**Background**
Builders of pick-and-place and machine-loading cells need a compact pneumatic gripper with two parallel jaws. It bolts to a robot wrist or slide, centres the work between its fingers, and carries the customer's own jaws. Work is held from outside by closing, or from inside by opening.

**Goals**
- Gap between the fingers: 30 mm closed, at least 60 mm open.
- Grip: 254 N at each finger at 0.5 MPa, anywhere in the stroke.
- Payload: 2.6 kg.
- Rate: 60 full cycles a minute.
- Repeatability: within 0.05 mm each way.
- Static load on each finger: 490 N along its length, and 9 N m about the direction of travel.

**Constraints**
- Volume: 10,000 a year.
- Envelope: 135 mm along the travel and 155 mm high, at any finger position. Mass: 1.5 kg at most.
- Supply: filtered air at 0.1 to 0.7 MPa from the host's throttled 5/2 valve, through two M5 ports on one narrow face.
- Ambient: -10 to 60 °C.
- Host bracket: grips the body over a thickness of 48 ±0.05 mm.
- M8 mounting threads:
  - each broad face: two, 56 mm apart, 49 mm from the rear
  - each narrow face: two, 32 mm apart, 58 mm from the rear
  - rear face: two, on a diagonal of 56 x 32 mm
- Rear location: a 42 mm spigot, 4 mm long, and a 5 mm pin, 29 and 15 mm off centre.
- Customer's jaws: an 18 mm slot over each finger, and two M8 screws along the travel, 9 and 26 mm from the fingertip. The grip force is taken at the outer screw.
- Position sensing: the host's magnetic switches, 4 mm round or 6 mm square, slide into the body.

## Design

**What the grip has to survive**

The payload weighs 26 N, so 254 N of grip is ten times the weight. With friction of 0.1 at two jaw faces, 2 x 254 x 0.1 = 51 N holds the part and leaves as much again for acceleration.

The harder case is 0.7 MPa with the customer pulling outward on a bore. The grip acts at the outer jaw screw, well above any guide that I can fit under the fingers, so every newton of grip also tries to tip the finger. That moment sizes the guide.

**One piston or two**

Two cylinders could lie along the travel, one for each finger. With a tenth lost, each needs 282 N. That means a bore of about 29 mm once a 10 mm rod is taken off. Side by side they exceed the 48 mm thickness. End to end they fit, but they need a second set of seals and a rack and pinion to keep the jaws centred.

One piston across the travel centres the jaws by itself. A 50 mm bore doesn't fit in 48 mm. A 32 mm bore with a 12 mm rod gives 346 N, which the linkage below turns into about 167 N a finger. So the bore is 40 mm with a 16 mm rod: 628 N opening and 528 N closing at 0.5 MPa.

**Turning piston travel into jaw travel**

A 45 degree wedge with friction of 0.15 passes 74 per cent, or 195 N a finger. A steeper wedge recovers the force with a longer stroke, but the full load still slides along its faces.

I use two bell-crank levers instead. Their shafts stand 25 mm either side of the bore. A 5 mm roller across the rod's forked end lies in both levers' slots, and each lever's round tip stands in a pocket under a finger. With a 23.5 mm tip arm, 17.8 mm of piston travel swings the levers 38.5 degrees and moves each finger 15.5 mm. The extra 0.5 mm covers backlash and tolerances.

The grip is lowest near mid stroke, where a finger moves 0.934 mm for each millimetre of piston: 528 / 2 / 0.934 = 283 N without friction. It is highest with the jaws nearly closed, where the ratio is 0.713. At 0.7 MPa opening, that gives 880 / 2 / 0.713 = 617 N. I size the parts for that.

**Levers, shafts and roller**

The slotted arms are halved to 3.8 mm so that they overlap inside the 8.5 mm fork. One lever, turned round, then serves both sides. The roller presses on one prong with 492 N. At the prong's weakest section, 6 x 492 x 4.45 / (3.8 x 4.15²) gives about 200 MPa. The line contact is more severe, about 1.4 GPa, so the levers are 420 stainless at 52 HRC. They are investment cast, and the notch and tip are milled from the bore in one set-up so that both levers match.

Each shaft carries about 950 N in double shear, 17 MPa on its 5.96 mm diameter. It is headed from wire, hardened and ground, and a set screw holds it.

**Balls under the fingers**

A plain slide would be simpler. But 254 N acting 36 mm above the guide is 9.2 N m. Over a 41.5 mm finger base that presses the ends with at least 222 N each, and friction of 0.15 on both takes 67 N, a quarter of the grip.

Balls avoid that loss, and preloaded balls also remove the play that would spoil repeatability. Each finger runs on two rows of seven 4.76 mm balls in gothic-arch grooves. The balls are loose and roll half as far as the finger. The base leaves them 8.2 mm of free run, and a full stroke takes 7.8 mm. Stamped plates on both ends keep them in.

At 617 N, acting 37.7 mm above the lever's tip, the tipping moment is 23 N m, and the outermost ball presses one flank with about 360 N. I estimate 2.6 GPa there, against a static limit near 4.2 GPa at 58 HRC. Guide and fingers are therefore 440C, hardened through. Both are investment cast, since cutting a finger from a block would remove about half of it, and their raceways are ground after hardening. Each finger's balls are selected 0.003 mm oversize.

The guide is 119 mm long. The outer stoppers stop 0.2 mm inside its ends when the jaws are fully open, so the envelope doesn't grow.

**Body, pressure and air**

The bored body holds about 170 cm³ of metal: 0.46 kg in aluminium, 1.3 kg in steel. Steel would leave almost nothing of the mass limit. At 10,000 a year a 6063-T6 extrusion supplies all six switch grooves, and the broad faces are then milled to 48 mm. The thinnest cylinder wall, beside a round groove, is 3.3 mm. At 0.7 MPa its hoop stress is 0.7 x 20 / 3.3 = 4 MPa.

The piston and its rod are one turned piece of 6061-T6. Both it and the bore are burnished, hard anodised and polished, so they run without bushes. A turned cap closes the rear behind a standard 42 mm retaining ring. A moulded urethane ring ends the opening stroke, with 880 N on 231 mm², or 3.8 MPa.

The ports lie 12 and 41 mm from the rear, and 2.5 mm passages lead into the two ends of the bore. There are no internal hoses or wires. A rubber magnet on the piston works the host's switches. Balls, roller, seals, magnet, retaining ring, pins and screws are bought.

**Building it and opening it again**

1. Fold the rod seal into the body. Press the roller into the propped fork, fit bumper, magnet and seal, and push the piston in from the rear.
2. Slide each lever in from its narrow face, over the roller. Fit the shafts and set screws.
3. Build guide, fingers and balls on the bench, where play and running force can be checked.
4. Lower that unit onto two pins, so that the lever tips enter the pockets, and tighten four M5 screws.
5. Fit the cap and the retaining ring.

Service reverses this, but air trapped behind the cap can throw it out with 880 N, so both ports are vented by hand before the retaining ring comes off. The thread adhesive can be undone.

**Check against the brief**

- Gap: met closed, at 30 mm. Open it is 61 mm as drawn, but not yet shown to reach 60 mm in every gripper. I estimate that play and tolerances take up to 0.95 mm of the opening, which leaves hardly any margin over 60 mm. The tolerances must be summed, and a thinner urethane ring must lengthen the stroke if they take more.
- Grip: to be tested. With a tenth lost, the weakest point gives 254 N closing, with no margin. The tenth is a guess: if friction takes more, the tip arm must be shorter and the piston stroke longer. Opening gives about 300 N.
- Payload: met at the rated grip, with jaw friction of 0.1 or more.
- Rate: met on time. At 100 mm/s the piston needs 0.18 s each way. Life is to be tested.
- Repeatability: to be tested.
- Static loads: met by calculation, to be confirmed by test. The 9 N m presses each ball's flank with 9000 / 19.5 / 7 / 0.707 = 93 N plus preload, and 490 N presses less, both far below the 360 N above.
- Envelope: met, 119 x 48 x 139 mm.
- Mass: met, 1.28 kg planned. My estimate from the finished pieces is up to 1.35 kg.
- Supply: the cylinder wall holds 0.7 MPa, with 4 MPa against a yield of about 170 MPa. The ring groove isn't proven. Starting at 0.1 MPa is to be tested.
- Temperature: to be tested, mainly on the seals and the urethane.
- Host, jaw and port interfaces: met as dimensioned, except that a 4 mm spigot touches the retaining ring, so the recess must be deeper. Switching is to be tested.
- Volume: the forming processes suit 10,000 a year. Capacity is not costed.

These weak spots stay open, and the first needs a cure:

- The grip is lost with the air, and a part of up to 2.6 kg can then fall on someone. That is a miss. Before release, a pilot-operated check valve with a hand vent must go on each M5 port, to trap the air on whichever side grips. I still have to find a valve that fits the envelope and leaves room for the host's bracket, as the front port is only 18 mm from a mounting thread, and to lay the pilot lines, since each valve is opened by the other port's air. How long the trapped air holds the part, and whether the valves still open at 0.1 MPa, has to be tested. The model lacks these valves.
- The lever slot and the ball rows have no covers or wipers, so this gripper is for clean cells. Machine loading can bring chips and coolant: covers and wipers must be added, unless the buyer, still to be asked, has only clean cells.
- An empty closing stroke ends metal to metal on the cap, so the host's throttles matter. I still have to work out the landing speed that the cap stands.
- The wall outside the retaining ring's groove thins to 1.1 mm beside the switch grooves. Its fatigue under the cap's 880 N must be calculated, and the grooves moved outward if it fails.
- The raceway wheel must be dressed to true arcs. Flats in their place could take the ball pressure past its limit.

design.py (build123d, millimetres) builds the pieces and their assembly, and ends with product, the parts list, where each made piece names the folder of its shop programs. Its other words: bodies: what moves as one, the first standing still; joins: how the copies of a body hold; joints: a tree, each at 0 in the pose drawn; flexible: thin and springy; stops: copies that meet at the end of a range; loops: pins that close a linkage; order: each copy with the way it comes from, and how far; show: about six seconds of the product at work; stands: false if it is held, hung or bolted down; mounted: what a wall, door or bench holds; along: threaded on before the wire is fixed; carries: the load of its use; yearly: how many are made in a year; spec: the ratings, loads, sizes and flows of such a product; drives: what moves each axis; tools: tool points with their payload; tolerances: datums, sizes and fits that matter, by piece.

FILE: design.py
"""Double-acting pneumatic parallel gripper, bore 40, stroke 30, drawn with its fingers closed.

The piston's needle roller rocks two bell-crank levers, whose tips push the fingers along a ball guide.
In the pieces x runs along the guide and y through the body's thickness; STAND turns them into the product's frame.
"""
import math

from build123d import *


# Ratings
BAR, PEAK_BAR = 5, 7
FINGER_STROKE = 15
CLOSED_GAP = 30
FINGER_LOAD, ROLL_MOMENT = 490, 9000  # static, on each finger, in N and N mm

# Holes and corners
PITCH = {2: 0.4, 5: 0.8, 8: 1.25}
TAP_DRILL = {2: 1.6, 5: 4.2, 8: 6.8}
DRILL_POINT = 140
REAMING, PILOT_PAST = 0.2, 1  # a fitted hole is drilled this much smaller and deeper
MOUTH = 0.4  # chamfer of tapped and reamed holes
QUENCH_R = 0.5  # inside corners of hardened pieces

# Body
BODY_W, BODY_T, BODY_H = 72, 48, 83
BODY_CORNER, BODY_EDGE, PROFILE_R = 1, 0.4, 0.5
SWITCH_X, SWITCH_D, SWITCH_DEPTH = 15, 4.3, 3.4  # round switch grooves
SWITCH_MOUTH = [(4, 0), (3.1, 0.7), (2.4, 0.7), (1.6, 1.5)]  # half width, depth
SQUARE_W, SQUARE_DEPTH = 6.2, 12.5  # square switch grooves in the narrow faces, which reach as near to the magnet as the round ones
MOUNT_M, MOUNT_X, MOUNT_Y = 8, 28, 16
MOUNT_Z, MOUNT_DEPTH = 49, 13
SIDE_MOUNT_Z = 58
REAR_MOUNTS, REAR_MOUNT_DEPTH = [(MOUNT_X, MOUNT_Y), (-MOUNT_X, -MOUNT_Y)], 17
REAR_PIN_AT, REAR_PIN_D, REAR_PIN_DEPTH = (-29, 15), 5, 5  # 5 H9 for the host's pin
RECESS_D, RECESS_DEPTH = 42, 4  # 42 H9 for the host's spigot
BORE, BORE_END = 40, 43
BORE_LEAD = (0.6, 1)  # lead-in for the piston seal and the cap's O-ring, across and along
ROD_BORE = 16
SLOT_W, SLOT_FLOOR = 14, 55
WELL_L, WELL_FLOOR, WELL_R = 32, 50.5, 6.5  # where the slotted arms dip
PORT_M, PORT_Y, PORT_DEPTH, PASSAGE_D = 5, -11, 5.5, 2.5  # M5 x 0.8 air ports
OPEN_PORT_Z, CLOSE_PORT_Z, PASSAGE_DEPTH = 12, 41, 21

# Retaining ring DIN 472 42 x 1.75, cap and O-ring
RING_T, RING_LUG, RING_B, RING_HOLE, RING_GAP = 1.75, 5.9, 4.1, 2.5, 7.1
RING_GROOVE_D, RING_GROOVE_W = 44.5, 1.85
CAP_Z = RECESS_DEPTH + RING_T
CAP_D, CAP_H = BORE - 0.1, 5.25  # seals in the bore, so that its O-ring passes the ring's groove untouched
FLANGE_D, FLANGE_H, CAP_PLAY = RECESS_D - 0.2, 1, 0.3
CAP_SHOULDER = CAP_Z + FLANGE_H + CAP_PLAY
O_RING_ID, O_RING_CORD = 37, 1.5
CAP_GROOVE_D, CAP_GROOVE_Z, CAP_GROOVE_W = 37.7, 2.2, 2.1

# Piston, measured from its rear end
PISTON_Z = CAP_Z + CAP_H
PISTON_D, PISTON_H, ROD_D = BORE - 0.2, 12, ROD_BORE - 0.08
HEEL_D, HEEL_H = 18, 1  # lands on the cap and leaves the rear face open to the air
HOLLOW_D, HOLLOW_DEPTH = 12, 8
SEAL_ID, SEAL_H, SEAL_GROOVE_Z, SEAL_GROOVE_W = 32, 3, 3, 3.6
MAGNET_ID, MAGNET_OD, MAGNET_H, MAGNET_SPLIT = 32, 39, 3, 1
MAGNET_Z, MAGNET_GROOVE_W = 7.6, 3.1
BUMPER_ID, BUMPER_OD = 15, 24
ROD_SEAL_OD, ROD_SEAL_H, ROD_GROOVE_Z, ROD_GROOVE_W = 22, 3, 44.8, 3.4  # in the body, from its rear face
LIP = 0.25  # the seals are drawn unsqueezed, each lip this far into the face that it presses
ROLLER_D, ROLLER_L, ROLLER_END_R = 5, 13.8, 1  # its domed ends, which lead it into each cheek, are drawn as rounded edges
ROLLER_SEAT, SEAT_MOUTH, UNREAMED = ROLLER_D - 0.02, 0.7, 0.5  # pressed into both cheeks; the reamer ends short of the floor
SEAT_FLOOR, VENT_D = 6.8, 2  # the shoulder, from the rod's axis, that keeps both ends of the roller well inside the rod
ROLLER_Z = 57.5  # above the body's rear face
FORK_W, FORK_BELOW, FORK_ABOVE = 8.5, 9.2, 6
ROD_LEAD = (0.7, 2)  # lead-in for the rod seal, across and along
PISTON_L = ROLLER_Z + FORK_ABOVE - PISTON_Z
TURNED_EDGE = 0.3

# Levers and their shafts
SHAFT_X, SHAFT_Z, SHAFT_BORE = 25, 70, 6
SHAFT_D, SHAFT_L, SHAFT_MOUTH = SHAFT_BORE - 0.04, 47.8, 0.6
LEVER_T, LAP_T, HUB_R = 8, 3.8, 6.5
BOSS_D, BOSS_W = 10, SLOT_W - 0.5
TIP_ARM, TIP_D, NECK_W, NECK_R = 23.5, 7.9, 3.8, 2
LAP_FROM = 16
NOTCH_W, NOTCH_FROM, NOTCH_LEAD, CROOK_R = ROLLER_D + 0.1, 24.5, 0.6, 3
PRONG_L = NOTCH_FROM + HUB_R  # the slotted arm ends in a half round, which clears the guide when the bumper is squeezed
SET_M, SET_L, SET_KEY, SET_DEPTH = 5, 8, 2.5, 11.5  # set screws on the shafts
SET_AT = [(SHAFT_X, 15), (-SHAFT_X, -15)]
HALF_SWING = math.degrees(math.asin(FINGER_STROKE / 2 / TIP_ARM))  # of the rated stroke
DROOP = math.degrees(math.atan((SHAFT_Z - ROLLER_Z) / SHAFT_X))  # of the slotted arm when closed
TIP_ANGLE = 90 + HALF_SWING - DROOP  # in the lever, whose slotted arm lies along -x
PISTON_STROKE = 17.8  # moves each finger 0.5 past its rated stroke, which backlash and tolerances may take
SWING = DROOP + math.degrees(math.atan((ROLLER_Z + PISTON_STROKE - SHAFT_Z) / SHAFT_X))
FINGER_TRAVEL = FINGER_STROKE / 2 + TIP_ARM * math.sin(math.radians(SWING - HALF_SWING))
BUMPER_H = BORE_END - PISTON_Z - PISTON_H - PISTON_STROKE

# Guide, measured from its underside
GUIDE_L, GUIDE_W, GUIDE_H = 119, 47, 15.3
GUIDE_CORNER, GUIDE_TOP_EDGE, GUIDE_EDGE = 1.6, 0.8, 0.6
CHANNEL_W, FLOOR_T, FLOOR_R = 21, 6.5, 0.8
BEVEL_W, BEVEL_ANGLE = 2.7, 30
WINDOW_L, WINDOW_W, WINDOW_R = 25, 10, 1  # for the levers
SCREW_M, SCREW_L, SCREW_HEAD_D, SCREW_HEAD_H = 5, 20, 8.5, 5
SCREW_KEY, SOCKET_DEPTH = 4, 2.8
SCREW_DEPTH = 12  # of its thread in the body
SCREW_AT = [(sx * 32, sy * 18.3) for sx in (-1, 1) for sy in (-1, 1)]
SCREW_HOLE, COUNTERBORE_D, COUNTERBORE_DEPTH = 5.5, 9.1, 5.3
PIN_D, PIN_L, PIN_AT = 4, 10, [(24, -15), (-24, 15)]
PIN_SEAT, PIN_IN_BODY = PIN_D - 0.02, 6  # pressed into the body
PIN_HOLE, PIN_HOLE_DEPTH = PIN_D + 0.05, 5  # a slip fit in the guide
BALL_D, BALLS = 4.76, 7  # 3/16 inch, uncaged; a row leaves half the finger's travel free, so that it rolls all the way
BALL_PITCH, BALL_Y, BALL_Z = 4.9, 9.75, 10.7

# Fingers, measured from their undersides
OVERALL_H = 139
FINGER_Z = BODY_H + FLOOR_T + 0.7  # clear of the guide's cast floor
FINGER_H = OVERALL_H - FINGER_Z
BASE_L, BASE_H, POST_W, POST_L = 41.5, 12.1, 18, 14
FINGER_W = POST_W - 0.025  # ground to 18 0/-0.05, so that the post enters the slot of the user's jaw
FINGER_EDGE, SHOULDER_R = 0.6, 0.8
ROOT_STEP, ROOT_H, ROOT_R = 0.45, 0.7, 0.4  # cast foot of the post, where the grinding wheel's round corner runs out
SEAM_W, SEAM_H = 0.4, 0.05  # parting seam along the middle of the shoulders
FINGER_X = (CLOSED_GAP + POST_L) / 2
RACE_Z = BODY_H + BALL_Z - FINGER_Z
JAW_M, JAW_FIRST, JAW_PITCH = 8, 9, 17  # M8 x 1.25 for the user's jaws
JAW_Z = [FINGER_H - JAW_FIRST, FINGER_H - JAW_FIRST - JAW_PITCH]
POCKET_L, POCKET_W, POCKET_DEPTH, POCKET_R = 8, 11.6, 8, 1.6
POCKET_X = SHAFT_X - FINGER_STROKE / 2 - FINGER_X

# Raceways of guide and fingers: gothic arches, in which each ball bears on four flanks, clear of their edges
ARCH_R, CONTACT_ANGLE = 2.55, 45
RACE_MOUTH, RACE_LIP = 4.8, 0.25  # width over the lips, and their chamfer, which is ground with the flanks
RACE_GAP = (CHANNEL_W - POST_W) / 2
PRELOAD = 0.003  # each finger's balls are selected this much larger than the circle between its flanks
GAUGE_D = BALL_D - PRELOAD
ARCH_SHIFT = ARCH_R - GAUGE_D / 2  # a flank's centre lies this far beyond the ball's

# Ball stoppers
STOPPER_T, STOPPER_FOOT, STOPPER_TOP, STOPPER_R = 1, 0.3, 11.9, 0.5
EAR_TIP, EAR_R, EAR_REACH, EAR_RISE, EAR_ROOT = 2.5, 1.5, 1.1, 2.05, 8.1
STOPPER_SCREW_Y, STOPPER_SCREW_Z = 4, 7
SMALL_M, SMALL_L, SMALL_HEAD_D, SMALL_HOLE, SMALL_DEPTH = 2, 5, 3.5, 2.3, 5
CROSS_L, CROSS_W, CROSS_DEPTH = 2, 0.4, 0.9  # cross recess

ON_FLOOR = (Align.CENTER, Align.CENTER, Align.MIN)
HANGING = (Align.CENTER, Align.CENTER, Align.MAX)


def point_length(d):
    return d / 2 / math.tan(math.radians(DRILL_POINT / 2))


def core_depth(m, depth):
    """A blind thread is drilled three pitches deeper than it is tapped."""
    return depth + 3 * PITCH[m]


def turned(profile):
    """A solid of revolution about z, from (radius, z) corners."""
    with BuildPart() as solid:
        with BuildSketch(Plane.XZ):
            Polygon(*profile, align=None)
        revolve(axis=Axis.Z)
    return solid.part


def blind_hole(d, depth, mouth=MOUTH):
    """A chamfered hole down from z = 0, ending in the drill's point."""
    return turned([(0, 0), (0, -depth - point_length(d)), (d / 2, -depth), (d / 2, -mouth), (d / 2 + mouth, 0)])


def stepped_hole(d, depth, pilot, pilot_depth, mouth=MOUTH):
    """A tapped or reamed hole down from z = 0, with its deeper pilot."""
    return turned([(0, 0), (0, -pilot_depth - point_length(pilot)), (pilot / 2, -pilot_depth), (pilot / 2, -depth),
                   (d / 2, -depth), (d / 2, -mouth), (d / 2 + mouth, 0)])


def tapped_hole(m, depth, mouth=MOUTH):
    return stepped_hole(m, depth, TAP_DRILL[m], core_depth(m, depth), mouth)


def fitted_hole(pin, d, depth):
    return stepped_hole(d, depth, pin - REAMING, depth + PILOT_PAST)


def through_hole(d, length, mouth=MOUTH):
    """A hole along z, centred on the origin and chamfered at both ends."""
    r, h = d / 2, length / 2
    return turned([(0, -h), (r + mouth, -h), (r, mouth - h), (r, h - mouth), (r + mouth, h), (0, h)])


def facing(at, way):
    return Plane(origin=at, z_dir=way).location


def body_profile():
    """The extruded section, with its six switch grooves."""
    face = -BODY_T / 2
    flank = [(w, face + depth) for w, depth in SWITCH_MOUTH] + [(SWITCH_MOUTH[-1][0], face + SWITCH_DEPTH)]
    with BuildSketch() as grooves:
        with Locations((-SWITCH_X, 0), (SWITCH_X, 0)):
            Polygon(*flank, *[(-x, y) for x, y in reversed(flank)], align=None)
            with Locations((0, face + SWITCH_DEPTH)):
                Circle(SWITCH_D / 2)
        mirror(about=Plane.XZ)  # the far face repeats them
    with BuildSketch() as profile:
        Rectangle(BODY_W, BODY_T)
        chamfer(profile.vertices(), BODY_CORNER)
        add(grooves.sketch, mode=Mode.SUBTRACT)
        with Locations((-BODY_W / 2, 0), (BODY_W / 2, 0)):
            Rectangle(2 * SQUARE_DEPTH, SQUARE_W, mode=Mode.SUBTRACT)
        fillet(profile.vertices(), PROFILE_R)
    return profile.sketch


def make_body():
    profile = body_profile()
    seat, bore, rod = RECESS_D / 2, BORE / 2, ROD_BORE / 2
    cylinder = turned([
        (0, 0), (seat + MOUTH, 0), (seat, MOUTH),
        (seat, RECESS_DEPTH), (RING_GROOVE_D / 2, RECESS_DEPTH),
        (RING_GROOVE_D / 2, RECESS_DEPTH + RING_GROOVE_W), (seat, RECESS_DEPTH + RING_GROOVE_W),
        (seat, CAP_SHOULDER), (bore + BORE_LEAD[0], CAP_SHOULDER), (bore, CAP_SHOULDER + BORE_LEAD[1]),
        (bore, BORE_END), (rod + MOUTH, BORE_END), (rod, BORE_END + MOUTH),
        (rod, ROD_GROOVE_Z), (ROD_SEAL_OD / 2, ROD_GROOVE_Z),
        (ROD_SEAL_OD / 2, ROD_GROOVE_Z + ROD_GROOVE_W), (rod, ROD_GROOVE_Z + ROD_GROOVE_W),
        (rod, BODY_H), (0, BODY_H)])
    shaft_bore = through_hole(SHAFT_BORE, BODY_T, SHAFT_MOUTH)
    mount, rear_mount = tapped_hole(MOUNT_M, MOUNT_DEPTH), tapped_hole(MOUNT_M, REAR_MOUNT_DEPTH)
    port = tapped_hole(PORT_M, PORT_DEPTH, MOUTH / 2)
    screw_hole = tapped_hole(SCREW_M, SCREW_DEPTH)
    set_hole = stepped_hole(SET_M, SET_DEPTH, TAP_DRILL[SET_M], BODY_H - SHAFT_Z)
    pin_hole, rear_pin_hole = fitted_hole(PIN_D, PIN_SEAT, PIN_IN_BODY), fitted_hole(REAR_PIN_D, REAR_PIN_D, REAR_PIN_DEPTH)
    with BuildPart() as body:
        with BuildSketch() as outline:
            Rectangle(BODY_W, BODY_T)
            chamfer(outline.vertices(), BODY_CORNER)
        extrude(amount=BODY_H)
        chamfer(body.edges().filter_by(Plane.XY), BODY_EDGE)
        extrude(profile, amount=BODY_H, mode=Mode.INTERSECT)
        add(cylinder, mode=Mode.SUBTRACT)
        with Locations((0, 0, SLOT_FLOOR)):
            Box(BODY_W, SLOT_W, BODY_H, align=ON_FLOOR, mode=Mode.SUBTRACT)
        with BuildSketch(Plane.XY.offset(WELL_FLOOR)):
            RectangleRounded(WELL_L, SLOT_W, WELL_R)
        extrude(amount=SLOT_FLOOR - WELL_FLOOR, mode=Mode.SUBTRACT)
        # Broad faces: lever shafts, and M8 mounting threads whose core hole runs through
        with Locations(*[facing((s * SHAFT_X, 0, SHAFT_Z), (0, 1, 0)) for s in (-1, 1)]):
            add(shaft_bore, mode=Mode.SUBTRACT)
        with Locations(*[facing((sx * MOUNT_X, sy * BODY_T / 2, MOUNT_Z), (0, sy, 0)) for sx in (-1, 1) for sy in (-1, 1)]):
            add(mount, mode=Mode.SUBTRACT)
            Cylinder(TAP_DRILL[MOUNT_M] / 2, BODY_T / 2, align=HANGING, mode=Mode.SUBTRACT)
        # Narrow faces: M8 mounting threads, and the two ports with their passages
        with Locations(*[facing((sx * BODY_W / 2, sy * MOUNT_Y, SIDE_MOUNT_Z), (sx, 0, 0)) for sx in (-1, 1) for sy in (-1, 1)]):
            add(mount, mode=Mode.SUBTRACT)
        with Locations(*[facing((BODY_W / 2, PORT_Y, z), (1, 0, 0)) for z in (OPEN_PORT_Z, CLOSE_PORT_Z)]):
            add(port, mode=Mode.SUBTRACT)
            Cylinder(PASSAGE_D / 2, PASSAGE_DEPTH, align=HANGING, mode=Mode.SUBTRACT)
        # Front face: guide screws, set screws and pins
        for hole, spots in ((screw_hole, SCREW_AT), (set_hole, SET_AT), (pin_hole, PIN_AT)):
            with Locations(*[(x, y, BODY_H) for x, y in spots]):
                add(hole, mode=Mode.SUBTRACT)
        # Rear face: M8 mounting threads and the pin hole
        for hole, spots in ((rear_mount, REAR_MOUNTS), (rear_pin_hole, [REAR_PIN_AT])):
            with Locations(*[facing((x, y, 0), (0, 0, -1)) for x, y in spots]):
                add(hole, mode=Mode.SUBTRACT)
    return body.part


def make_piston():
    rim, rod, neck = PISTON_D / 2, ROD_D / 2, BUMPER_ID / 2
    cheek = [(FORK_W / 2, PISTON_L - FORK_ABOVE - FORK_BELOW), (FORK_W / 2, PISTON_L - MOUTH), (FORK_W / 2 + MOUTH, PISTON_L)]
    hollow = blind_hole(HOLLOW_D, HOLLOW_DEPTH)
    reamed, drilled = ROLLER_SEAT / 2, (ROLLER_D - REAMING) / 2
    seat = turned([(0, rod), (0, -rod), (VENT_D / 2, -rod), (VENT_D / 2, -SEAT_FLOOR), (drilled, -SEAT_FLOOR),
                   (drilled, UNREAMED - SEAT_FLOOR), (reamed, UNREAMED - SEAT_FLOOR), (reamed, rod - SEAT_MOUTH), (reamed + SEAT_MOUTH, rod)])
    with BuildPart() as piston:
        with BuildSketch(Plane.XZ):
            Polygon((0, 0), (HEEL_D / 2, 0), (HEEL_D / 2 + HEEL_H, HEEL_H), (rim - TURNED_EDGE, HEEL_H), (rim, HEEL_H + TURNED_EDGE),
                    (rim, PISTON_H - TURNED_EDGE), (rim - TURNED_EDGE, PISTON_H), (neck, PISTON_H),
                    (neck, PISTON_H + BUMPER_H), (rod, PISTON_H + BUMPER_H),
                    (rod, PISTON_L - ROD_LEAD[1]), (rod - ROD_LEAD[0], PISTON_L), (0, PISTON_L), align=None)
            for d, z, width in ((SEAL_ID, SEAL_GROOVE_Z, SEAL_GROOVE_W), (MAGNET_ID, MAGNET_Z, MAGNET_GROOVE_W)):
                with Locations((d / 2, z)):
                    Rectangle(rim, width, align=Align.MIN, mode=Mode.SUBTRACT)
        revolve(axis=Axis.Z)
        with Locations(facing((0, 0, 0), (0, 0, -1))):
            add(hollow, mode=Mode.SUBTRACT)
        with BuildSketch(Plane.YZ):
            Polygon(*cheek, *[(-y, z) for y, z in reversed(cheek)], align=None)
        extrude(amount=rim, both=True, mode=Mode.SUBTRACT)
        with Locations(facing((0, 0, ROLLER_Z - PISTON_Z), (0, -1, 0))):
            add(seat, mode=Mode.SUBTRACT)
    return piston.part


def make_cap():
    with BuildPart() as cap:
        Cylinder(CAP_D / 2, CAP_H, align=ON_FLOOR)
        Cylinder(FLANGE_D / 2, FLANGE_H, align=ON_FLOOR)
        rims = cap.edges().filter_by(GeomType.CIRCLE).sort_by(Axis.Z)
        chamfer([rims[0], rims[-1]], TURNED_EDGE)
        with BuildSketch(Plane.XZ):
            with Locations((CAP_GROOVE_D / 2, CAP_GROOVE_Z)):
                Rectangle(O_RING_CORD, CAP_GROOVE_W, align=Align.MIN)
        revolve(axis=Axis.Z, mode=Mode.SUBTRACT)
    return cap.part


def make_bumper():
    with BuildPart() as bumper:
        Cylinder(BUMPER_OD / 2, BUMPER_H, align=ON_FLOOR)
        Hole(BUMPER_ID / 2)
    return bumper.part


def lever_outline():
    """The bell crank about its shaft: the slotted arm along -x, the round tip at TIP_ANGLE."""
    lean = math.atan2(NECK_W / 2, TIP_ARM) + math.acos(HUB_R / math.hypot(TIP_ARM, NECK_W / 2))  # the flanks are tangent to the hub
    flank = [(HUB_R * math.cos(lean), HUB_R * math.sin(lean)), (TIP_ARM, NECK_W / 2)]
    with BuildSketch() as outline:
        Rectangle(NOTCH_FROM, 2 * HUB_R, align=(Align.MAX, Align.CENTER))
        with Locations((-NOTCH_FROM, 0)):
            Circle(HUB_R)
        with Locations((-PRONG_L, 0)):
            SlotCenterToCenter(2 * (PRONG_L - NOTCH_FROM), NOTCH_W, mode=Mode.SUBTRACT)
        fillet(outline.vertices().sort_by_distance((-PRONG_L, 0, 0))[:2], NOTCH_LEAD)
        Circle(HUB_R)
        with Locations(Rot(0, 0, TIP_ANGLE)):
            Polygon(*[(x, -y) for x, y in flank], *reversed(flank), align=None)
            with Locations((TIP_ARM, 0)):
                Circle(TIP_D / 2)
        fillet(outline.vertices().sort_by_distance((-HUB_R, HUB_R, 0))[0], CROOK_R)
        fillet(outline.vertices().sort_by_distance(Vector(TIP_ARM, 0).rotate(Axis.Z, TIP_ANGLE))[:2], NECK_R)
    return outline.sketch


def make_lever():
    outline, bore = lever_outline(), through_hole(SHAFT_BORE, BOSS_W)
    with BuildPart() as lever:
        extrude(outline, amount=LEVER_T / 2, both=True)
        Cylinder(BOSS_D / 2, BOSS_W)
        fillet([edge for face in lever.faces().filter_by(Axis.Z) for root in face.inner_wires() for edge in root.edges()], 2 * QUENCH_R)
        with Locations((-LAP_FROM, 0, LEVER_T / 2 - LAP_T)):  # halved, where the two levers overlap
            Box(PRONG_L, 2 * HUB_R + 2, LEVER_T, align=(Align.MAX, Align.CENTER, Align.MAX), mode=Mode.SUBTRACT)
        fillet(lever.edges().sort_by_distance((-LAP_FROM, 0, LEVER_T / 2 - LAP_T))[0], 2 * QUENCH_R)
        add(bore, mode=Mode.SUBTRACT)
    return lever.part


def make_lever_shaft():
    with BuildPart() as shaft:
        Cylinder(SHAFT_D / 2, SHAFT_L)
        chamfer(shaft.edges().filter_by(GeomType.CIRCLE), TURNED_EDGE)
    return shaft.part


def raceways(length, z, stock=0):
    """The room for both rows of balls: the guide takes the outer arch of each, and the finger the inner."""
    y, h = RACE_GAP / 2 + RACE_LIP, RACE_MOUTH / 2 - RACE_LIP
    with BuildSketch() as arches:
        Circle(BALL_D)
        for angle in (CONTACT_ANGLE, -CONTACT_ANGLE, 180 - CONTACT_ANGLE, 180 + CONTACT_ANGLE):
            with Locations(Vector(-ARCH_SHIFT, 0).rotate(Axis.Z, angle)):
                Circle(ARCH_R - stock, mode=Mode.INTERSECT)
        if not stock:
            Polygon((y, -h), (y, h), (0, y + h), (-y, h), (-y, -h), (0, -y - h), align=None)  # chamfers the four lips
    with BuildPart() as rows:
        with BuildSketch(Plane.YZ):
            with Locations((-BALL_Y, z), (BALL_Y, z)):
                add(arches.sketch)
        extrude(amount=length / 2, both=True)
    return rows.part


def guide_channel():
    """The guide's cast form, before raceways and holes."""
    wall, bevel_h = CHANNEL_W / 2, BEVEL_W * math.tan(math.radians(BEVEL_ANGLE))
    flank = [(wall, FLOOR_T), (wall, GUIDE_H - bevel_h), (wall + BEVEL_W, GUIDE_H)]
    with BuildPart() as block:
        with BuildSketch():
            RectangleRounded(GUIDE_L, GUIDE_W, GUIDE_CORNER)
        extrude(amount=GUIDE_H)
        chamfer(block.edges().group_by(Axis.Z)[-1], GUIDE_TOP_EDGE)
        chamfer(block.edges().group_by(Axis.Z)[0], GUIDE_EDGE)
    with BuildPart() as channel:
        with BuildSketch(Plane.YZ) as section:
            Rectangle(GUIDE_W, GUIDE_H, align=(Align.CENTER, Align.MIN))
            Polygon(*flank, *[(-y, z) for y, z in reversed(flank)], align=None, mode=Mode.SUBTRACT)
            fillet(section.vertices().filter_by_position(Axis.Y, FLOOR_T, FLOOR_T), FLOOR_R)
        extrude(amount=GUIDE_L / 2, both=True)
        chamfer([edge for end in channel.faces().filter_by(Axis.X) for edge in end.edges()], GUIDE_EDGE)
        add(block.part, mode=Mode.INTERSECT)
        with BuildSketch():
            with Locations((-SHAFT_X, 0), (SHAFT_X, 0)):
                RectangleRounded(WINDOW_L, WINDOW_W, WINDOW_R)
        extrude(amount=FLOOR_T, mode=Mode.SUBTRACT)
    return channel.part


def make_guide():
    channel, rows, pin_hole = guide_channel(), raceways(GUIDE_L, BALL_Z), fitted_hole(PIN_D, PIN_HOLE, PIN_HOLE_DEPTH)
    with BuildPart() as screw_hole:
        Cylinder(COUNTERBORE_D / 2, COUNTERBORE_DEPTH, align=HANGING)
        fillet(screw_hole.edges().sort_by(Axis.Z)[0], QUENCH_R)
        Cylinder(SCREW_HOLE / 2, GUIDE_H, align=HANGING)
    with BuildPart() as guide:
        add(channel)
        add(rows, mode=Mode.SUBTRACT)
        with Locations(*[(x, y, GUIDE_H) for x, y in SCREW_AT]):
            add(screw_hole.part, mode=Mode.SUBTRACT)
        with Locations(*[facing((x, y, 0), (0, 0, -1)) for x, y in PIN_AT]):
            add(pin_hole, mode=Mode.SUBTRACT)
    return guide.part


def finger_tee():
    """The finger's cast form, before raceways and holes."""
    with BuildPart() as tee:
        Box(BASE_L, FINGER_W, BASE_H, align=ON_FLOOR)
        fillet(tee.edges().group_by(Axis.Z)[-1], SHOULDER_R)
        chamfer(tee.edges().group_by(Axis.Z)[0], FINGER_EDGE / 2)
        for length, top in ((POST_L + 2 * ROOT_STEP, BASE_H + ROOT_H), (POST_L, FINGER_H)):
            with BuildSketch(Plane.XY.offset(BASE_H - SHOULDER_R)) as post:
                Rectangle(length, FINGER_W)
                chamfer(post.vertices(), FINGER_EDGE + (length - POST_L) / 2)
            extrude(amount=top - BASE_H + SHOULDER_R)
        chamfer(tee.edges().group_by(Axis.Z)[-1], FINGER_EDGE)
        with BuildSketch(Plane.YZ):
            Polygon((-SEAM_W / 2, BASE_H), (SEAM_W / 2, BASE_H), (0, BASE_H + SEAM_H), align=None)
        extrude(amount=BASE_L / 2 - SHOULDER_R, both=True)
    return tee.part


def finger_raceways(stock=0):
    """The finger's raceways, with a cast lead-in for the balls at each end."""
    rows, mouth = raceways(BASE_L, RACE_Z, stock), GAUGE_D / 2 + MOUTH
    with BuildPart() as ways:
        add(rows)
        with Locations(*[facing((sx * BASE_L / 2, sy * BALL_Y, RACE_Z), (sx, 0, 0)) for sx in (-1, 1) for sy in (-1, 1)]):
            Cone(mouth / 2, mouth, mouth / 2, align=HANGING)
    return ways.part


def make_finger():
    tee, rows, jaw_hole = finger_tee(), finger_raceways(), through_hole(JAW_M, POST_L)
    small_hole = tapped_hole(SMALL_M, SMALL_DEPTH, MOUTH / 2)
    with BuildPart() as finger:
        add(tee)
        fillet([finger.edges().sort_by_distance((s * POST_L / 2, 0, BASE_H + ROOT_H))[0] for s in (-1, 1)], ROOT_R)
        add(rows, mode=Mode.SUBTRACT)
        with Locations(*[facing((0, 0, z), (1, 0, 0)) for z in JAW_Z]):
            add(jaw_hole, mode=Mode.SUBTRACT)
        with BuildSketch():
            with Locations((POCKET_X, 0)):
                RectangleRounded(POCKET_L, POCKET_W, POCKET_R)
        extrude(amount=POCKET_DEPTH, mode=Mode.SUBTRACT)
        fillet(finger.edges(Select.LAST).group_by(Axis.Z)[-1], QUENCH_R)
        chamfer(finger.faces().sort_by(Axis.Z)[0].inner_wires()[0].edges(), MOUTH)
        with Locations(*[facing((sx * BASE_L / 2, sy * STOPPER_SCREW_Y, STOPPER_SCREW_Z), (sx, 0, 0)) for sx in (-1, 1) for sy in (-1, 1)]):
            add(small_hole, mode=Mode.SUBTRACT)
    return finger.part


def stopper_corners():
    """One side of the stopper from below, as (x, y, corner radius): its ear reaches into the guide's raceway."""
    side, tip = POST_W / 2, BALL_Y + EAR_TIP
    return [(side, STOPPER_FOOT, STOPPER_R), (tip, RACE_Z, EAR_R), (side + EAR_REACH, RACE_Z + EAR_RISE, STOPPER_R),
            (side, EAR_ROOT, STOPPER_R), (side, STOPPER_TOP, STOPPER_R)]


def make_ball_stopper():
    side = stopper_corners()
    corners = side + [(-x, y, r) for x, y, r in reversed(side)]
    with BuildPart() as stopper:
        with BuildSketch() as blank:
            Polygon(*[(x, y) for x, y, _ in corners], align=None)
            for x, y, r in corners:
                fillet(blank.vertices().sort_by_distance((x, y, 0))[0], r)
        extrude(amount=STOPPER_T)
        with Locations(*[(s * STOPPER_SCREW_Y, STOPPER_SCREW_Z, STOPPER_T) for s in (-1, 1)]):
            CounterSinkHole(SMALL_HOLE / 2, SMALL_HEAD_D / 2, counter_sink_angle=90)
    return stopper.part


# Bought parts


def make_ball():
    with BuildPart() as ball:
        Sphere(BALL_D / 2)
    return ball.part


def make_needle_roller():
    with BuildPart() as roller:
        Cylinder(ROLLER_D / 2, ROLLER_L)
        fillet(roller.edges().filter_by(GeomType.CIRCLE), ROLLER_END_R)
    return roller.part


def make_piston_seal():
    inner, outer = SEAL_ID / 2 - LIP, BORE / 2 + LIP
    with BuildPart() as seal:
        with BuildSketch(Plane.XZ):
            with Locations(((inner + outer) / 2, 0)):
                SlotOverall(outer - inner, SEAL_H)
        revolve(axis=Axis.Z)
    return seal.part


def make_rod_seal():
    """A U-cup, its heel on z = 0 and its lips toward -z."""
    r, w, h = ROD_D / 2, (ROD_SEAL_OD - ROD_D) / 2, ROD_SEAL_H
    return turned([(r + 0.1 * w, 0), (r + 0.05 * w, -0.4 * h), (r - LIP, -0.8 * h), (r + 0.1 * w, -h), (r + 0.3 * w, -h),
                   (r + 0.5 * w, -0.5 * h), (r + 0.7 * w, -h), (r + 0.9 * w, -h), (r + w + LIP, -0.8 * h),
                   (r + 0.95 * w, -0.4 * h), (r + 0.9 * w, 0)])


def make_o_ring():
    with BuildPart() as ring:
        Torus((CAP_GROOVE_D + BORE) / 4, O_RING_CORD / 2)
    return ring.part


def make_magnet():
    with BuildPart() as magnet:
        Cylinder(MAGNET_OD / 2, MAGNET_H, align=ON_FLOOR)
        Hole(MAGNET_ID / 2)
        Box(MAGNET_OD, MAGNET_SPLIT, 2 * MAGNET_H, align=(Align.MIN, Align.CENTER, Align.CENTER), mode=Mode.SUBTRACT)
    return magnet.part


def make_retaining_ring():
    outer = RING_GROOVE_D / 2
    reach, across = outer - RING_LUG + RING_HOLE, RING_GAP / 2 + RING_HOLE  # a plier hole from the axis and from the gap
    turn = math.asin(across / reach)
    with BuildPart() as ring:
        with BuildSketch() as flat:
            Circle(outer + RING_B)
            with Locations((0, -0.2 * RING_B)):
                Circle(outer - 0.8 * RING_B, mode=Mode.SUBTRACT)  # the ring thins toward its lugs
            with Locations(Rot(0, 0, math.degrees(turn))):
                with Locations((-RING_GAP / 4, -outer)):
                    Rectangle(2 * RING_HOLE + RING_GAP / 2, 2 * RING_LUG)
            mirror(about=Plane.YZ)
            Circle(outer, mode=Mode.INTERSECT)
            Rectangle(RING_GAP, 2 * outer, align=(Align.CENTER, Align.MAX), mode=Mode.SUBTRACT)
            fillet(flat.vertices(), 0.2 * RING_B)
            with Locations(*[(s * across, -reach * math.cos(turn)) for s in (-1, 1)]):
                Circle(RING_HOLE / 2, mode=Mode.SUBTRACT)
        extrude(amount=RING_T)
    return ring.part


def make_parallel_pin():
    with BuildPart() as pin:
        Cylinder(PIN_D / 2, PIN_L, align=ON_FLOOR)
        chamfer(pin.edges().filter_by(GeomType.CIRCLE), PIN_D / 10)
    return pin.part


def make_guide_screw():
    with BuildPart() as screw:
        Cylinder(SCREW_HEAD_D / 2, SCREW_HEAD_H, align=ON_FLOOR)
        fillet(screw.edges().sort_by(Axis.Z)[-1], SCREW_M / 10)
        chamfer(screw.edges().sort_by(Axis.Z)[0], SCREW_M / 25)
        Cylinder(SCREW_M / 2, SCREW_L, align=HANGING)
        chamfer(screw.edges().sort_by(Axis.Z)[0], 0.75 * PITCH[SCREW_M])
        with BuildSketch(Plane.XY.offset(SCREW_HEAD_H)):
            RegularPolygon(SCREW_KEY / 2, 6, major_radius=False)
        extrude(amount=-SOCKET_DEPTH, mode=Mode.SUBTRACT)
        with Locations((0, 0, SCREW_HEAD_H)):
            Cone(SCREW_KEY / 2, SCREW_KEY / 2 + MOUTH, MOUTH, align=HANGING, mode=Mode.SUBTRACT)
    return screw.part


def make_set_screw():
    with BuildPart() as screw:
        Cylinder(SET_M / 2, SET_L, align=HANGING)
        chamfer(screw.edges().sort_by(Axis.Z)[0], 0.75 * PITCH[SET_M])
        with BuildSketch():
            RegularPolygon(SET_KEY / 2, 6, major_radius=False)
        extrude(amount=-SOCKET_DEPTH, mode=Mode.SUBTRACT)
    return screw.part


def make_stopper_screw():
    head_h = (SMALL_HEAD_D - SMALL_M) / 2
    with BuildPart() as screw:
        Cylinder(SMALL_M / 2, SMALL_L, align=HANGING)
        chamfer(screw.edges().sort_by(Axis.Z)[0], PITCH[SMALL_M] / 2)
        Cone(SMALL_M / 2, SMALL_HEAD_D / 2, head_h, align=HANGING)
        for plane in (Plane.XZ, Plane.YZ):
            with BuildSketch(plane):
                Polygon((-CROSS_L / 2, 0), (-CROSS_W, -CROSS_DEPTH), (CROSS_W, -CROSS_DEPTH), (CROSS_L / 2, 0), align=None)
            extrude(amount=CROSS_W / 2, both=True, mode=Mode.SUBTRACT)
    return screw.part

STAND = Rot(0, 0, -90)
SIDES = [STAND, STAND * Rot(0, 0, 180)]  # the left side is the right side turned about the bore
FINGERS = [side * Pos(FINGER_X, 0, FINGER_Z) for side in SIDES]
STOPPERS = [finger * Rot(0, 0, end) * Plane.YZ.offset(BASE_L / 2).location for finger in FINGERS for end in (180, 0)]  # inner, outer
ACROSS = Rot(90, 0, 0)

if __name__ == "__main__":
    lever, shaft, finger, stopper, ball = make_lever(), make_lever_shaft(), make_finger(), make_ball_stopper(), make_ball()
    pin, guide_screw, set_screw, stopper_screw = make_parallel_pin(), make_guide_screw(), make_set_screw(), make_stopper_screw()
    assembly = Compound(children=[
        STAND * make_body(),  # Body-1
        Location((0, 0, ROD_GROOVE_Z + ROD_GROOVE_W)) * make_rod_seal(),  # Rod seal-1
        Location((0, 0, CAP_Z)) * make_cap(),  # Cap-1
        Location((0, 0, CAP_Z + CAP_GROOVE_Z + CAP_GROOVE_W / 2)) * make_o_ring(),  # Cap O-ring-1
        Location((0, 0, RECESS_DEPTH)) * make_retaining_ring(),  # Retaining ring-1
        Location((0, 0, PISTON_Z)) * STAND * make_piston(),  # Piston-1
        Location((0, 0, PISTON_Z + SEAL_GROOVE_Z + SEAL_GROOVE_W / 2)) * make_piston_seal(),  # Piston seal-1
        Location((0, 0, PISTON_Z + MAGNET_Z)) * make_magnet(),  # Magnet-1
        Location((0, 0, PISTON_Z + PISTON_H)) * make_bumper(),  # Bumper-1
        STAND * Pos(0, SEAT_FLOOR - ROLLER_L / 2, ROLLER_Z) * ACROSS * make_needle_roller(),  # Needle roller-1
        *[side * Pos(SHAFT_X, 0, SHAFT_Z) * ACROSS * Rot(0, 0, DROOP) * lever for side in SIDES],  # Lever
        *[side * Pos(SHAFT_X, 0, SHAFT_Z) * ACROSS * shaft for side in SIDES],  # Lever shaft
        *[STAND * Pos(x, y, SHAFT_Z + SHAFT_D / 2 + SET_L) * set_screw for x, y in SET_AT],  # Set screw
        *[STAND * Pos(x, y, BODY_H - PIN_IN_BODY) * pin for x, y in PIN_AT],  # Parallel pin
        Location((0, 0, BODY_H)) * STAND * make_guide(),  # Guide-1
        *[STAND * Pos(x, y, BODY_H + GUIDE_H - COUNTERBORE_DEPTH) * guide_screw for x, y in SCREW_AT],  # Guide screw
        *[place * finger for place in FINGERS],  # Finger
        *[place * stopper for place in STOPPERS],  # Ball stopper
        *[place * Pos(s * STOPPER_SCREW_Y, STOPPER_SCREW_Z, STOPPER_T) * stopper_screw for place in STOPPERS for s in (-1, 1)],  # Stopper screw
        *[place * Pos(BASE_L / 2 - (k + 0.5) * BALL_PITCH, s * BALL_Y, RACE_Z) * ball for place in FINGERS for s in (-1, 1) for k in range(BALLS)],  # Ball
    ])


def stood(x, y, z):
    """A point or direction of the body, in the product's frame."""
    return [y, -x, z]


def copies(name, first, last):
    return [f"{name}-{n}" for n in range(first, last + 1)]


def finger_copies(n):
    """Finger n with its stoppers, their screws and its two rows of balls."""
    return [f"Finger-{n}", *copies("Ball stopper", 2 * n - 1, 2 * n), *copies("Stopper screw", 4 * n - 3, 4 * n),
            *copies("Ball", 2 * BALLS * (n - 1) + 1, 2 * BALLS * n)]


def finger_steps(n, side):
    """Finger n slides into the guide from its end, its selected balls are pushed in after it in pairs, and the outer stopper shuts them in."""
    out, inward, first = stood(side, 0, 0), stood(-side, 0, 0), 2 * BALLS * (n - 1)
    return [{"group": f"finger {n}", "steps": [
                {"put": [f"Finger-{n}"]},
                {"put": [f"Ball stopper-{2 * n - 1}"], "from": inward, "travel": 10},
                {"put": copies("Stopper screw", 4 * n - 3, 4 * n - 2), "from": inward, "travel": 12}]},
            {"put": [f"@finger {n}"], "from": out, "travel": 65},
            *[{"put": [f"Ball-{first + k}", f"Ball-{first + BALLS + k}"], "from": out, "travel": 60} for k in range(BALLS, 0, -1)],
            {"put": [f"Ball stopper-{2 * n}"], "from": out, "travel": 25},
            {"put": copies("Stopper screw", 4 * n - 1, 4 * n), "from": out, "travel": 28}]


def notch_way(side):
    """From the roller toward that side's shaft."""
    return stood(side * math.cos(math.radians(DROOP)), 0, math.sin(math.radians(DROOP)))


def raceway_tolerances(z, way):
    """Both raceways of the guide (way 1) or a finger (-1): the size of the arcs, and a position that keeps the fit within the balls' gauges."""
    # Each entry holds for both flanks, which one wheel grinds at once after hardening, so that they stray together.
    # Over gauge balls, the two raceways are also parallel within 0.004 from end to end
    y, rise, _ = Vector(GAUGE_D / 2, 0).rotate(Axis.Z, CONTACT_ANGLE)
    return [{"at": [0, round(side * (BALL_Y + way * y), 3), round(z - rise, 3)], "size": [-0.02, 0.02], "position": 0.025, "ra": 0.2} for side in (-1, 1)]


def thrust(bar, rod=0):
    return round(bar / 10 * math.pi / 4 * (BORE ** 2 - rod ** 2))


TIP_X = FINGER_X + POCKET_X
TIP_Z = SHAFT_Z + TIP_ARM * math.cos(math.radians(HALF_SWING))
UP, DOWN = [0, 0, 1], [0, 0, -1]

product = {
    "name": "Pneumatic parallel two-jaw gripper, 40 mm bore",
    "yearly": 10000,
    "pieces": {
        "Body": {"folder": "body", "material": "aluminium 6063-T6", "finish": "#aab1b1 hard anodised aluminium"},
        "Piston": {"folder": "piston", "material": "aluminium 6061-T6", "finish": "#aab1b1 hard anodised aluminium"},
        "Cap": {"folder": "cap", "material": "aluminium 6061-T6", "finish": "anodised aluminium"},
        "Bumper": {"folder": "bumper", "material": "TPU", "finish": "#c9a45a plastic"},
        "Lever": {"folder": "lever", "material": "stainless steel 420", "finish": "stainless steel"},
        "Lever shaft": {"folder": "lever_shaft", "material": "stainless steel 420", "finish": "blackened steel"},
        # The balls run straight on guide and fingers, which are hardened through to a raceway's hardness
        "Guide": {"folder": "guide", "material": "stainless steel 440C", "finish": "stainless steel"},
        "Finger": {"folder": "finger", "material": "stainless steel 440C", "finish": "stainless steel"},
        "Ball stopper": {"folder": "ball_stopper", "material": "stainless steel 304", "finish": "stainless steel"},
        # Balls of ISO 3290 grade G10, in gauges 0.001 apart over +-0.009. Guide and finger are measured over gauge balls,
        # and each finger takes the one gauge that gives it PRELOAD within 0.001: it has no play, and runs with under 5 N.
        # The rare finger that no gauge suits goes into the next guide
        "Ball": {"bought": f"BALL {BALL_D}", "material": "bearing steel 100Cr6, hardened, 60 HRC"},
        "Needle roller": {"bought": f"needle roller NRA {ROLLER_D} x {ROLLER_L} G2, gauge 0/-2", "material": "bearing steel 100Cr6, hardened, 60 HRC", "finish": "ground steel", "grams": 2.1},
        "Piston seal": {"bought": "pneumatic piston seal 40 x 32 x 3, double-acting, NBR, 12 bar", "material": "rubber NBR", "finish": "black rubber", "grams": 1.5},
        "Rod seal": {"bought": "pneumatic rod seal 16 x 22 x 3, NBR u-cup, 12 bar", "material": "rubber NBR", "finish": "black rubber", "grams": 0.6},
        "Cap O-ring": {"bought": f"ORING {O_RING_ID}x{O_RING_CORD}", "material": "rubber NBR"},
        "Magnet": {"bought": "rubber magnet ring 39 x 32 x 3, split, magnetised along", "material": "rubber NBR, ferrite filled", "finish": "#4a3b32 rubber", "grams": 4.2},
        "Retaining ring": {"bought": "bore circlip DIN 472 42 x 1.75, groove 44.5 x 1.85", "material": "spring steel", "finish": "blackened spring steel", "grams": 5.4, "flexible": True},
        "Parallel pin": {"bought": f"ISO2338 {PIN_D}x{PIN_L}", "material": "stainless steel 303", "finish": "stainless steel"},
        # Guide and set screws are tightened to 2.84 N m
        "Guide screw": {"bought": f"ISO4762 M{SCREW_M}x{SCREW_L}", "finish": "zinc steel"},
        "Set screw": {"bought": f"ISO4026 M{SET_M}x{SET_L}"},
        "Stopper screw": {"bought": "countersunk precision screw JCIS 10-70 M2x5, head 3.5, cross recess", "material": "stainless steel 304", "finish": "stainless steel", "grams": 0.14,
                          "threads": [{"male": True, "d": SMALL_M, "pitch": PITCH[SMALL_M], "from": [0, 0, (SMALL_M - SMALL_HEAD_D) / 2], "to": [0, 0, -SMALL_L]}]},
    },
    "bodies": {
        "frame": ["Body-1", "Guide-1"],
        "piston": ["Piston-1", "Piston seal-1", "Magnet-1", "Bumper-1", "Needle roller-1"],
        "right lever": ["Lever-1"],
        "left lever": ["Lever-2"],
        "right finger": finger_copies(1),
        "left finger": finger_copies(2),
    },
    # Every screw is also locked with thread adhesive, which can be undone and is not listed as a join
    "joins": [["Needle roller-1", "Piston-1", "press"], ["Parallel pin-1", "Body-1", "press"], ["Parallel pin-2", "Body-1", "press"]],
    "joints": [
        {"name": "piston", "type": "slide", "on": "frame", "moves": "piston", "at": [0, 0, BORE_END], "axis": UP, "range": [0, PISTON_STROKE]},
        *[{"name": f"{hand} lever", "type": "hinge", "on": "frame", "moves": f"{hand} lever", "at": stood(s * SHAFT_X, 0, SHAFT_Z), "axis": stood(0, s, 0), "range": [0, SWING]}
          for hand, s in (("right", 1), ("left", -1))],
        *[{"name": f"{hand} finger", "type": "slide", "on": "frame", "moves": f"{hand} finger", "at": stood(s * FINGER_X, 0, BODY_H + BALL_Z), "axis": stood(s, 0, 0), "range": [0, FINGER_TRAVEL]}
          for hand, s in (("right", 1), ("left", -1))],
    ],
    "loops": [loop for hand, s in (("right", 1), ("left", -1)) for loop in (
        {"between": [f"{hand} lever", "piston"], "type": "slot", "at": [0, 0, ROLLER_Z], "axis": stood(0, 1, 0),
         "along": notch_way(s)},
        {"between": [f"{hand} finger", f"{hand} lever"], "type": "slot", "at": stood(s * TIP_X, 0, TIP_Z), "axis": stood(0, 1, 0), "along": UP})],
    # Where the cast fingers run long, their inner stoppers meet face to face just before the piston lands
    "stops": [{"joint": "piston", "at": 0, "between": ["Piston-1", "Cap-1"]},
              {"joint": "piston", "at": PISTON_STROKE, "between": ["Bumper-1", "Body-1"]}],
    # Supply: air at 1 to 7 bar from the host's 5/2 valve, through the two M5 ports; the rear one opens, the front one closes.
    # There is no electric rail, board or cable: the magnet works the host's optional switches in the body's grooves.
    # The ratings are those of the weaker, closing stroke; the full piston opens with 628 N at 5 bar.
    "drives": [{"joint": "piston", "by": ["Body-1", "Piston-1"], "rated": thrust(BAR, ROD_BORE), "peak": thrust(PEAK_BAR, ROD_BORE), "speed": 100}],
    # The work is held between both fingers; its whole weight is put on one
    "tools": [{"on": "Finger-1", "at": stood(CLOSED_GAP / 2, 0, FINGER_Z + JAW_Z[0]), "payload_kg": 2.6}],
    "order": [
        {"put": ["Body-1"]},
        {"put": ["Rod seal-1"], "from": DOWN, "travel": 55},
        {"group": "piston unit", "steps": [
            {"put": ["Piston-1"]},
            # The rod lies in a half-round nest, and a wedge props the fork while the roller is pressed to its shoulder
            {"put": ["Needle roller-1"], "from": stood(0, -1, 0), "travel": 30},
            {"put": ["Bumper-1"], "from": UP, "travel": 45},
            {"put": ["Magnet-1"], "from": UP, "travel": 50},
            {"put": ["Piston seal-1"], "from": DOWN, "travel": 12}]},
        {"put": ["@piston unit"], "from": DOWN, "travel": 70},
        {"put": ["Lever-1"], "from": notch_way(1), "travel": 50},
        {"put": ["Lever-2"], "from": notch_way(-1), "travel": 50},
        {"put": copies("Lever shaft", 1, 2), "from": stood(0, -1, 0), "travel": 55},
        {"put": copies("Set screw", 1, 2), "from": UP, "travel": 25},
        {"put": copies("Parallel pin", 1, 2), "from": UP, "travel": 25},
        {"group": "finger unit", "steps": [{"put": ["Guide-1"]}, *finger_steps(1, 1), *finger_steps(2, -1)]},
        {"put": ["@finger unit"], "from": UP, "travel": 30},
        {"put": copies("Guide screw", 1, 4), "from": UP, "travel": 70},
        {"group": "cap unit", "steps": [{"put": ["Cap-1"]}, {"put": ["Cap O-ring-1"], "from": UP, "travel": 10}]},
        {"put": ["@cap unit"], "from": DOWN, "travel": 20},
        {"put": ["Retaining ring-1"], "from": DOWN, "travel": 15},
    ],
    "show": [{"move": {"piston": PISTON_STROKE}, "seconds": 1.2},  # opens fully
             {"move": {"piston": PISTON_STROKE / 3}, "seconds": 1},  # closes as on a workpiece of about 40 mm
             {"move": {"piston": PISTON_STROKE / 3}, "seconds": 0.8},
             {"move": {"piston": PISTON_STROKE}, "seconds": 1},  # lets go
             {"move": {"piston": 0}, "seconds": 1},
             {"move": {"piston": PISTON_STROKE}, "seconds": 0.5},  # one cycle at the rated 60 a minute
             {"move": {"piston": 0}, "seconds": 0.5}],
    "stands": False,  # in use it is bolted to a robot wrist or slide, though on a bench it stands on its rear face
    "mounted": ["Body-1"],
    "carries": [{"on": [finger], "newtons": FINGER_LOAD} for finger in copies("Finger", 1, 2)],
    "tolerances": {
        "Body": {"general": "ISO 2768-mK", "datums": [[MOUNT_X, 0, 0], [BORE / 2, 0, BORE_END / 2]],
                 "features": [{"at": [RECESS_D / 2, 0, RECESS_DEPTH / 2], "size": "H9", "position": 0.03},
                              {"at": [BORE / 2, 0, BORE_END / 2], "size": "H9", "ra": 0.4},
                              *[{"at": [ROD_BORE / 2, 0, z], "size": "H8", "position": 0.03, "ra": 0.8} for z in (BORE_END + 1, WELL_FLOOR - 1)],
                              {"at": [ROD_SEAL_OD / 2, 0, ROD_GROOVE_Z + ROD_GROOVE_W / 2], "size": "H9", "ra": 0.8},
                              {"at": [(RECESS_D + RING_GROOVE_D) / 4, 0, RECESS_DEPTH], "place": 0.05},
                              {"at": [RECESS_D / 2 - 0.2, 0, CAP_SHOULDER], "place": 0.1},
                              {"at": [BUMPER_OD / 2, 0, BORE_END], "place": 0.1},
                              *[{"at": [0, s * BODY_T / 2, MOUNT_Z], "place": 0.025} for s in (-1, 1)],  # 48 +-0.05 for the host's bracket
                              {"at": [*REAR_PIN_AT, REAR_PIN_DEPTH / 2], "size": "H9", "position": 0.04},
                              *[{"at": [s * SHAFT_X, SLOT_W / 2 + 1, SHAFT_Z], "size": "H7", "position": 0.05} for s in (-1, 1)],
                              *[{"at": [x, y, BODY_H - PIN_IN_BODY / 2], "size": "H7", "position": 0.02} for x, y in PIN_AT]]},
        "Guide": {"general": "ISO 2768-mK", "datums": [[0, 0, 0], *[[x + PIN_HOLE / 2, y, PIN_HOLE_DEPTH / 2] for x, y in PIN_AT]],
                  "features": [*raceway_tolerances(BALL_Z, 1),
                               *[{"at": [x, y, PIN_HOLE_DEPTH / 2], "size": "H7", "position": 0.02} for x, y in PIN_AT]]},
        "Piston": {"general": "ISO 2768-mK", "datums": [[ROD_D / 2, 0, PISTON_L / 2]],
                   "features": [{"at": [ROD_D / 2, 0, PISTON_L / 2], "size": "h7", "ra": 0.4},
                                {"at": [PISTON_D / 2, 0, (HEEL_H + SEAL_GROOVE_Z) / 2], "size": "h9"},
                                {"at": [SEAL_ID / 2, 0, SEAL_GROOVE_Z + SEAL_GROOVE_W / 2], "size": "h9", "ra": 0.8},
                                *[{"at": [HEEL_D / 2 - 1, 0, z], "place": 0.05} for z in (0, PISTON_H)],
                                {"at": [(VENT_D + ROLLER_SEAT) / 4, SEAT_FLOOR, ROLLER_Z - PISTON_Z], "place": 0.1},
                                *[{"at": [0, s * (FORK_W / 2 + 1), ROLLER_Z - PISTON_Z], "size": "H6", "position": 0.15} for s in (-1, 1)]]},
        "Cap": {"general": "ISO 2768-mK",
                "features": [{"at": [FLANGE_D / 2, 0, FLANGE_H / 2], "size": "h9"},
                             {"at": [CAP_D / 2, 0, (FLANGE_H + CAP_GROOVE_Z) / 2], "size": "h8"},
                             {"at": [CAP_GROOVE_D / 2, 0, CAP_GROOVE_Z + CAP_GROOVE_W / 2], "size": "h9", "ra": 0.8}]},
        "Lever": {"features": [{"at": [0, 0, 0], "size": "H7", "ra": 0.4},
                               {"at": list(Vector(TIP_ARM + TIP_D / 2, 0).rotate(Axis.Z, TIP_ANGLE)), "size": "h11"},
                               {"at": [NOTCH_W / 2 - NOTCH_FROM, 0, (LEVER_T - LAP_T) / 2], "size": "H11"}]},
        "Finger": {"general": "ISO 2768-mK", "datums": [[0, -FINGER_W / 2, JAW_Z[0]], [-POST_L / 2, 0, sum(JAW_Z) / 2], [0, 0, FINGER_H]],
                   "features": [*raceway_tolerances(RACE_Z, -1),
                                *[{"at": [0, s * FINGER_W / 2, JAW_Z[0]], "place": 0.012, "ra": 0.8} for s in (-1, 1)],
                                *[{"at": [s * POST_L / 2, 0, sum(JAW_Z) / 2], "place": 0.02, "ra": 0.8} for s in (-1, 1)],
                                *[{"at": [POCKET_X + s * POCKET_L / 2, 0, POCKET_DEPTH / 2], "place": 0.04} for s in (-1, 1)]]},
        "Lever shaft": {"features": [{"at": [SHAFT_D / 2, 0, 0], "size": "h6", "ra": 0.4}]},
    },
    "spec": {
        "size": [GUIDE_L, BODY_T, OVERALL_H],
        "grams": 1275,
        "celsius": [-10, 60],
        "mates": [["Body-1", "M5"], ["Body-1", "M8"], ["Finger-1", "M8"], ["Finger-2", "M8"]],
        "work": [{"drive": "piston", "by": "fluid", "out": f"{hand} finger", "travel": FINGER_STROKE, "newtons": 254, "rated": thrust(BAR, ROD_BORE)}
                 for hand in ("right", "left")],
        "loads": [{"in": "Body-1", "bar": PEAK_BAR},
                  {"on": "Finger-1", "newtons": FINGER_LOAD, "way": DOWN, "at": stood(FINGER_X, 0, OVERALL_H)},
                  {"on": "Finger-1", "newtons": round(ROLL_MOMENT / (FINGER_H - RACE_Z)), "way": stood(0, 1, 0), "at": stood(FINGER_X, 0, OVERALL_H)},
                  {"on": "Finger-1", "newtons": round(318 * PEAK_BAR / BAR), "way": stood(-1, 0, 0), "at": stood(FINGER_X + POST_L / 2, 0, FINGER_Z + JAW_Z[0])}],
        "flows": [{"of": "air", "bar": PEAK_BAR, "in": stood(BODY_W / 2 - 1, PORT_Y, OPEN_PORT_Z), "out": stood(0, -(HEEL_D + BORE) / 4, PISTON_Z + HEEL_H / 2)},
                  {"of": "air", "bar": PEAK_BAR, "in": stood(BODY_W / 2 - 1, PORT_Y, CLOSE_PORT_Z), "out": stood(0, -(BUMPER_OD + BORE) / 4, CLOSE_PORT_Z), "bore": 2}],
    },
}
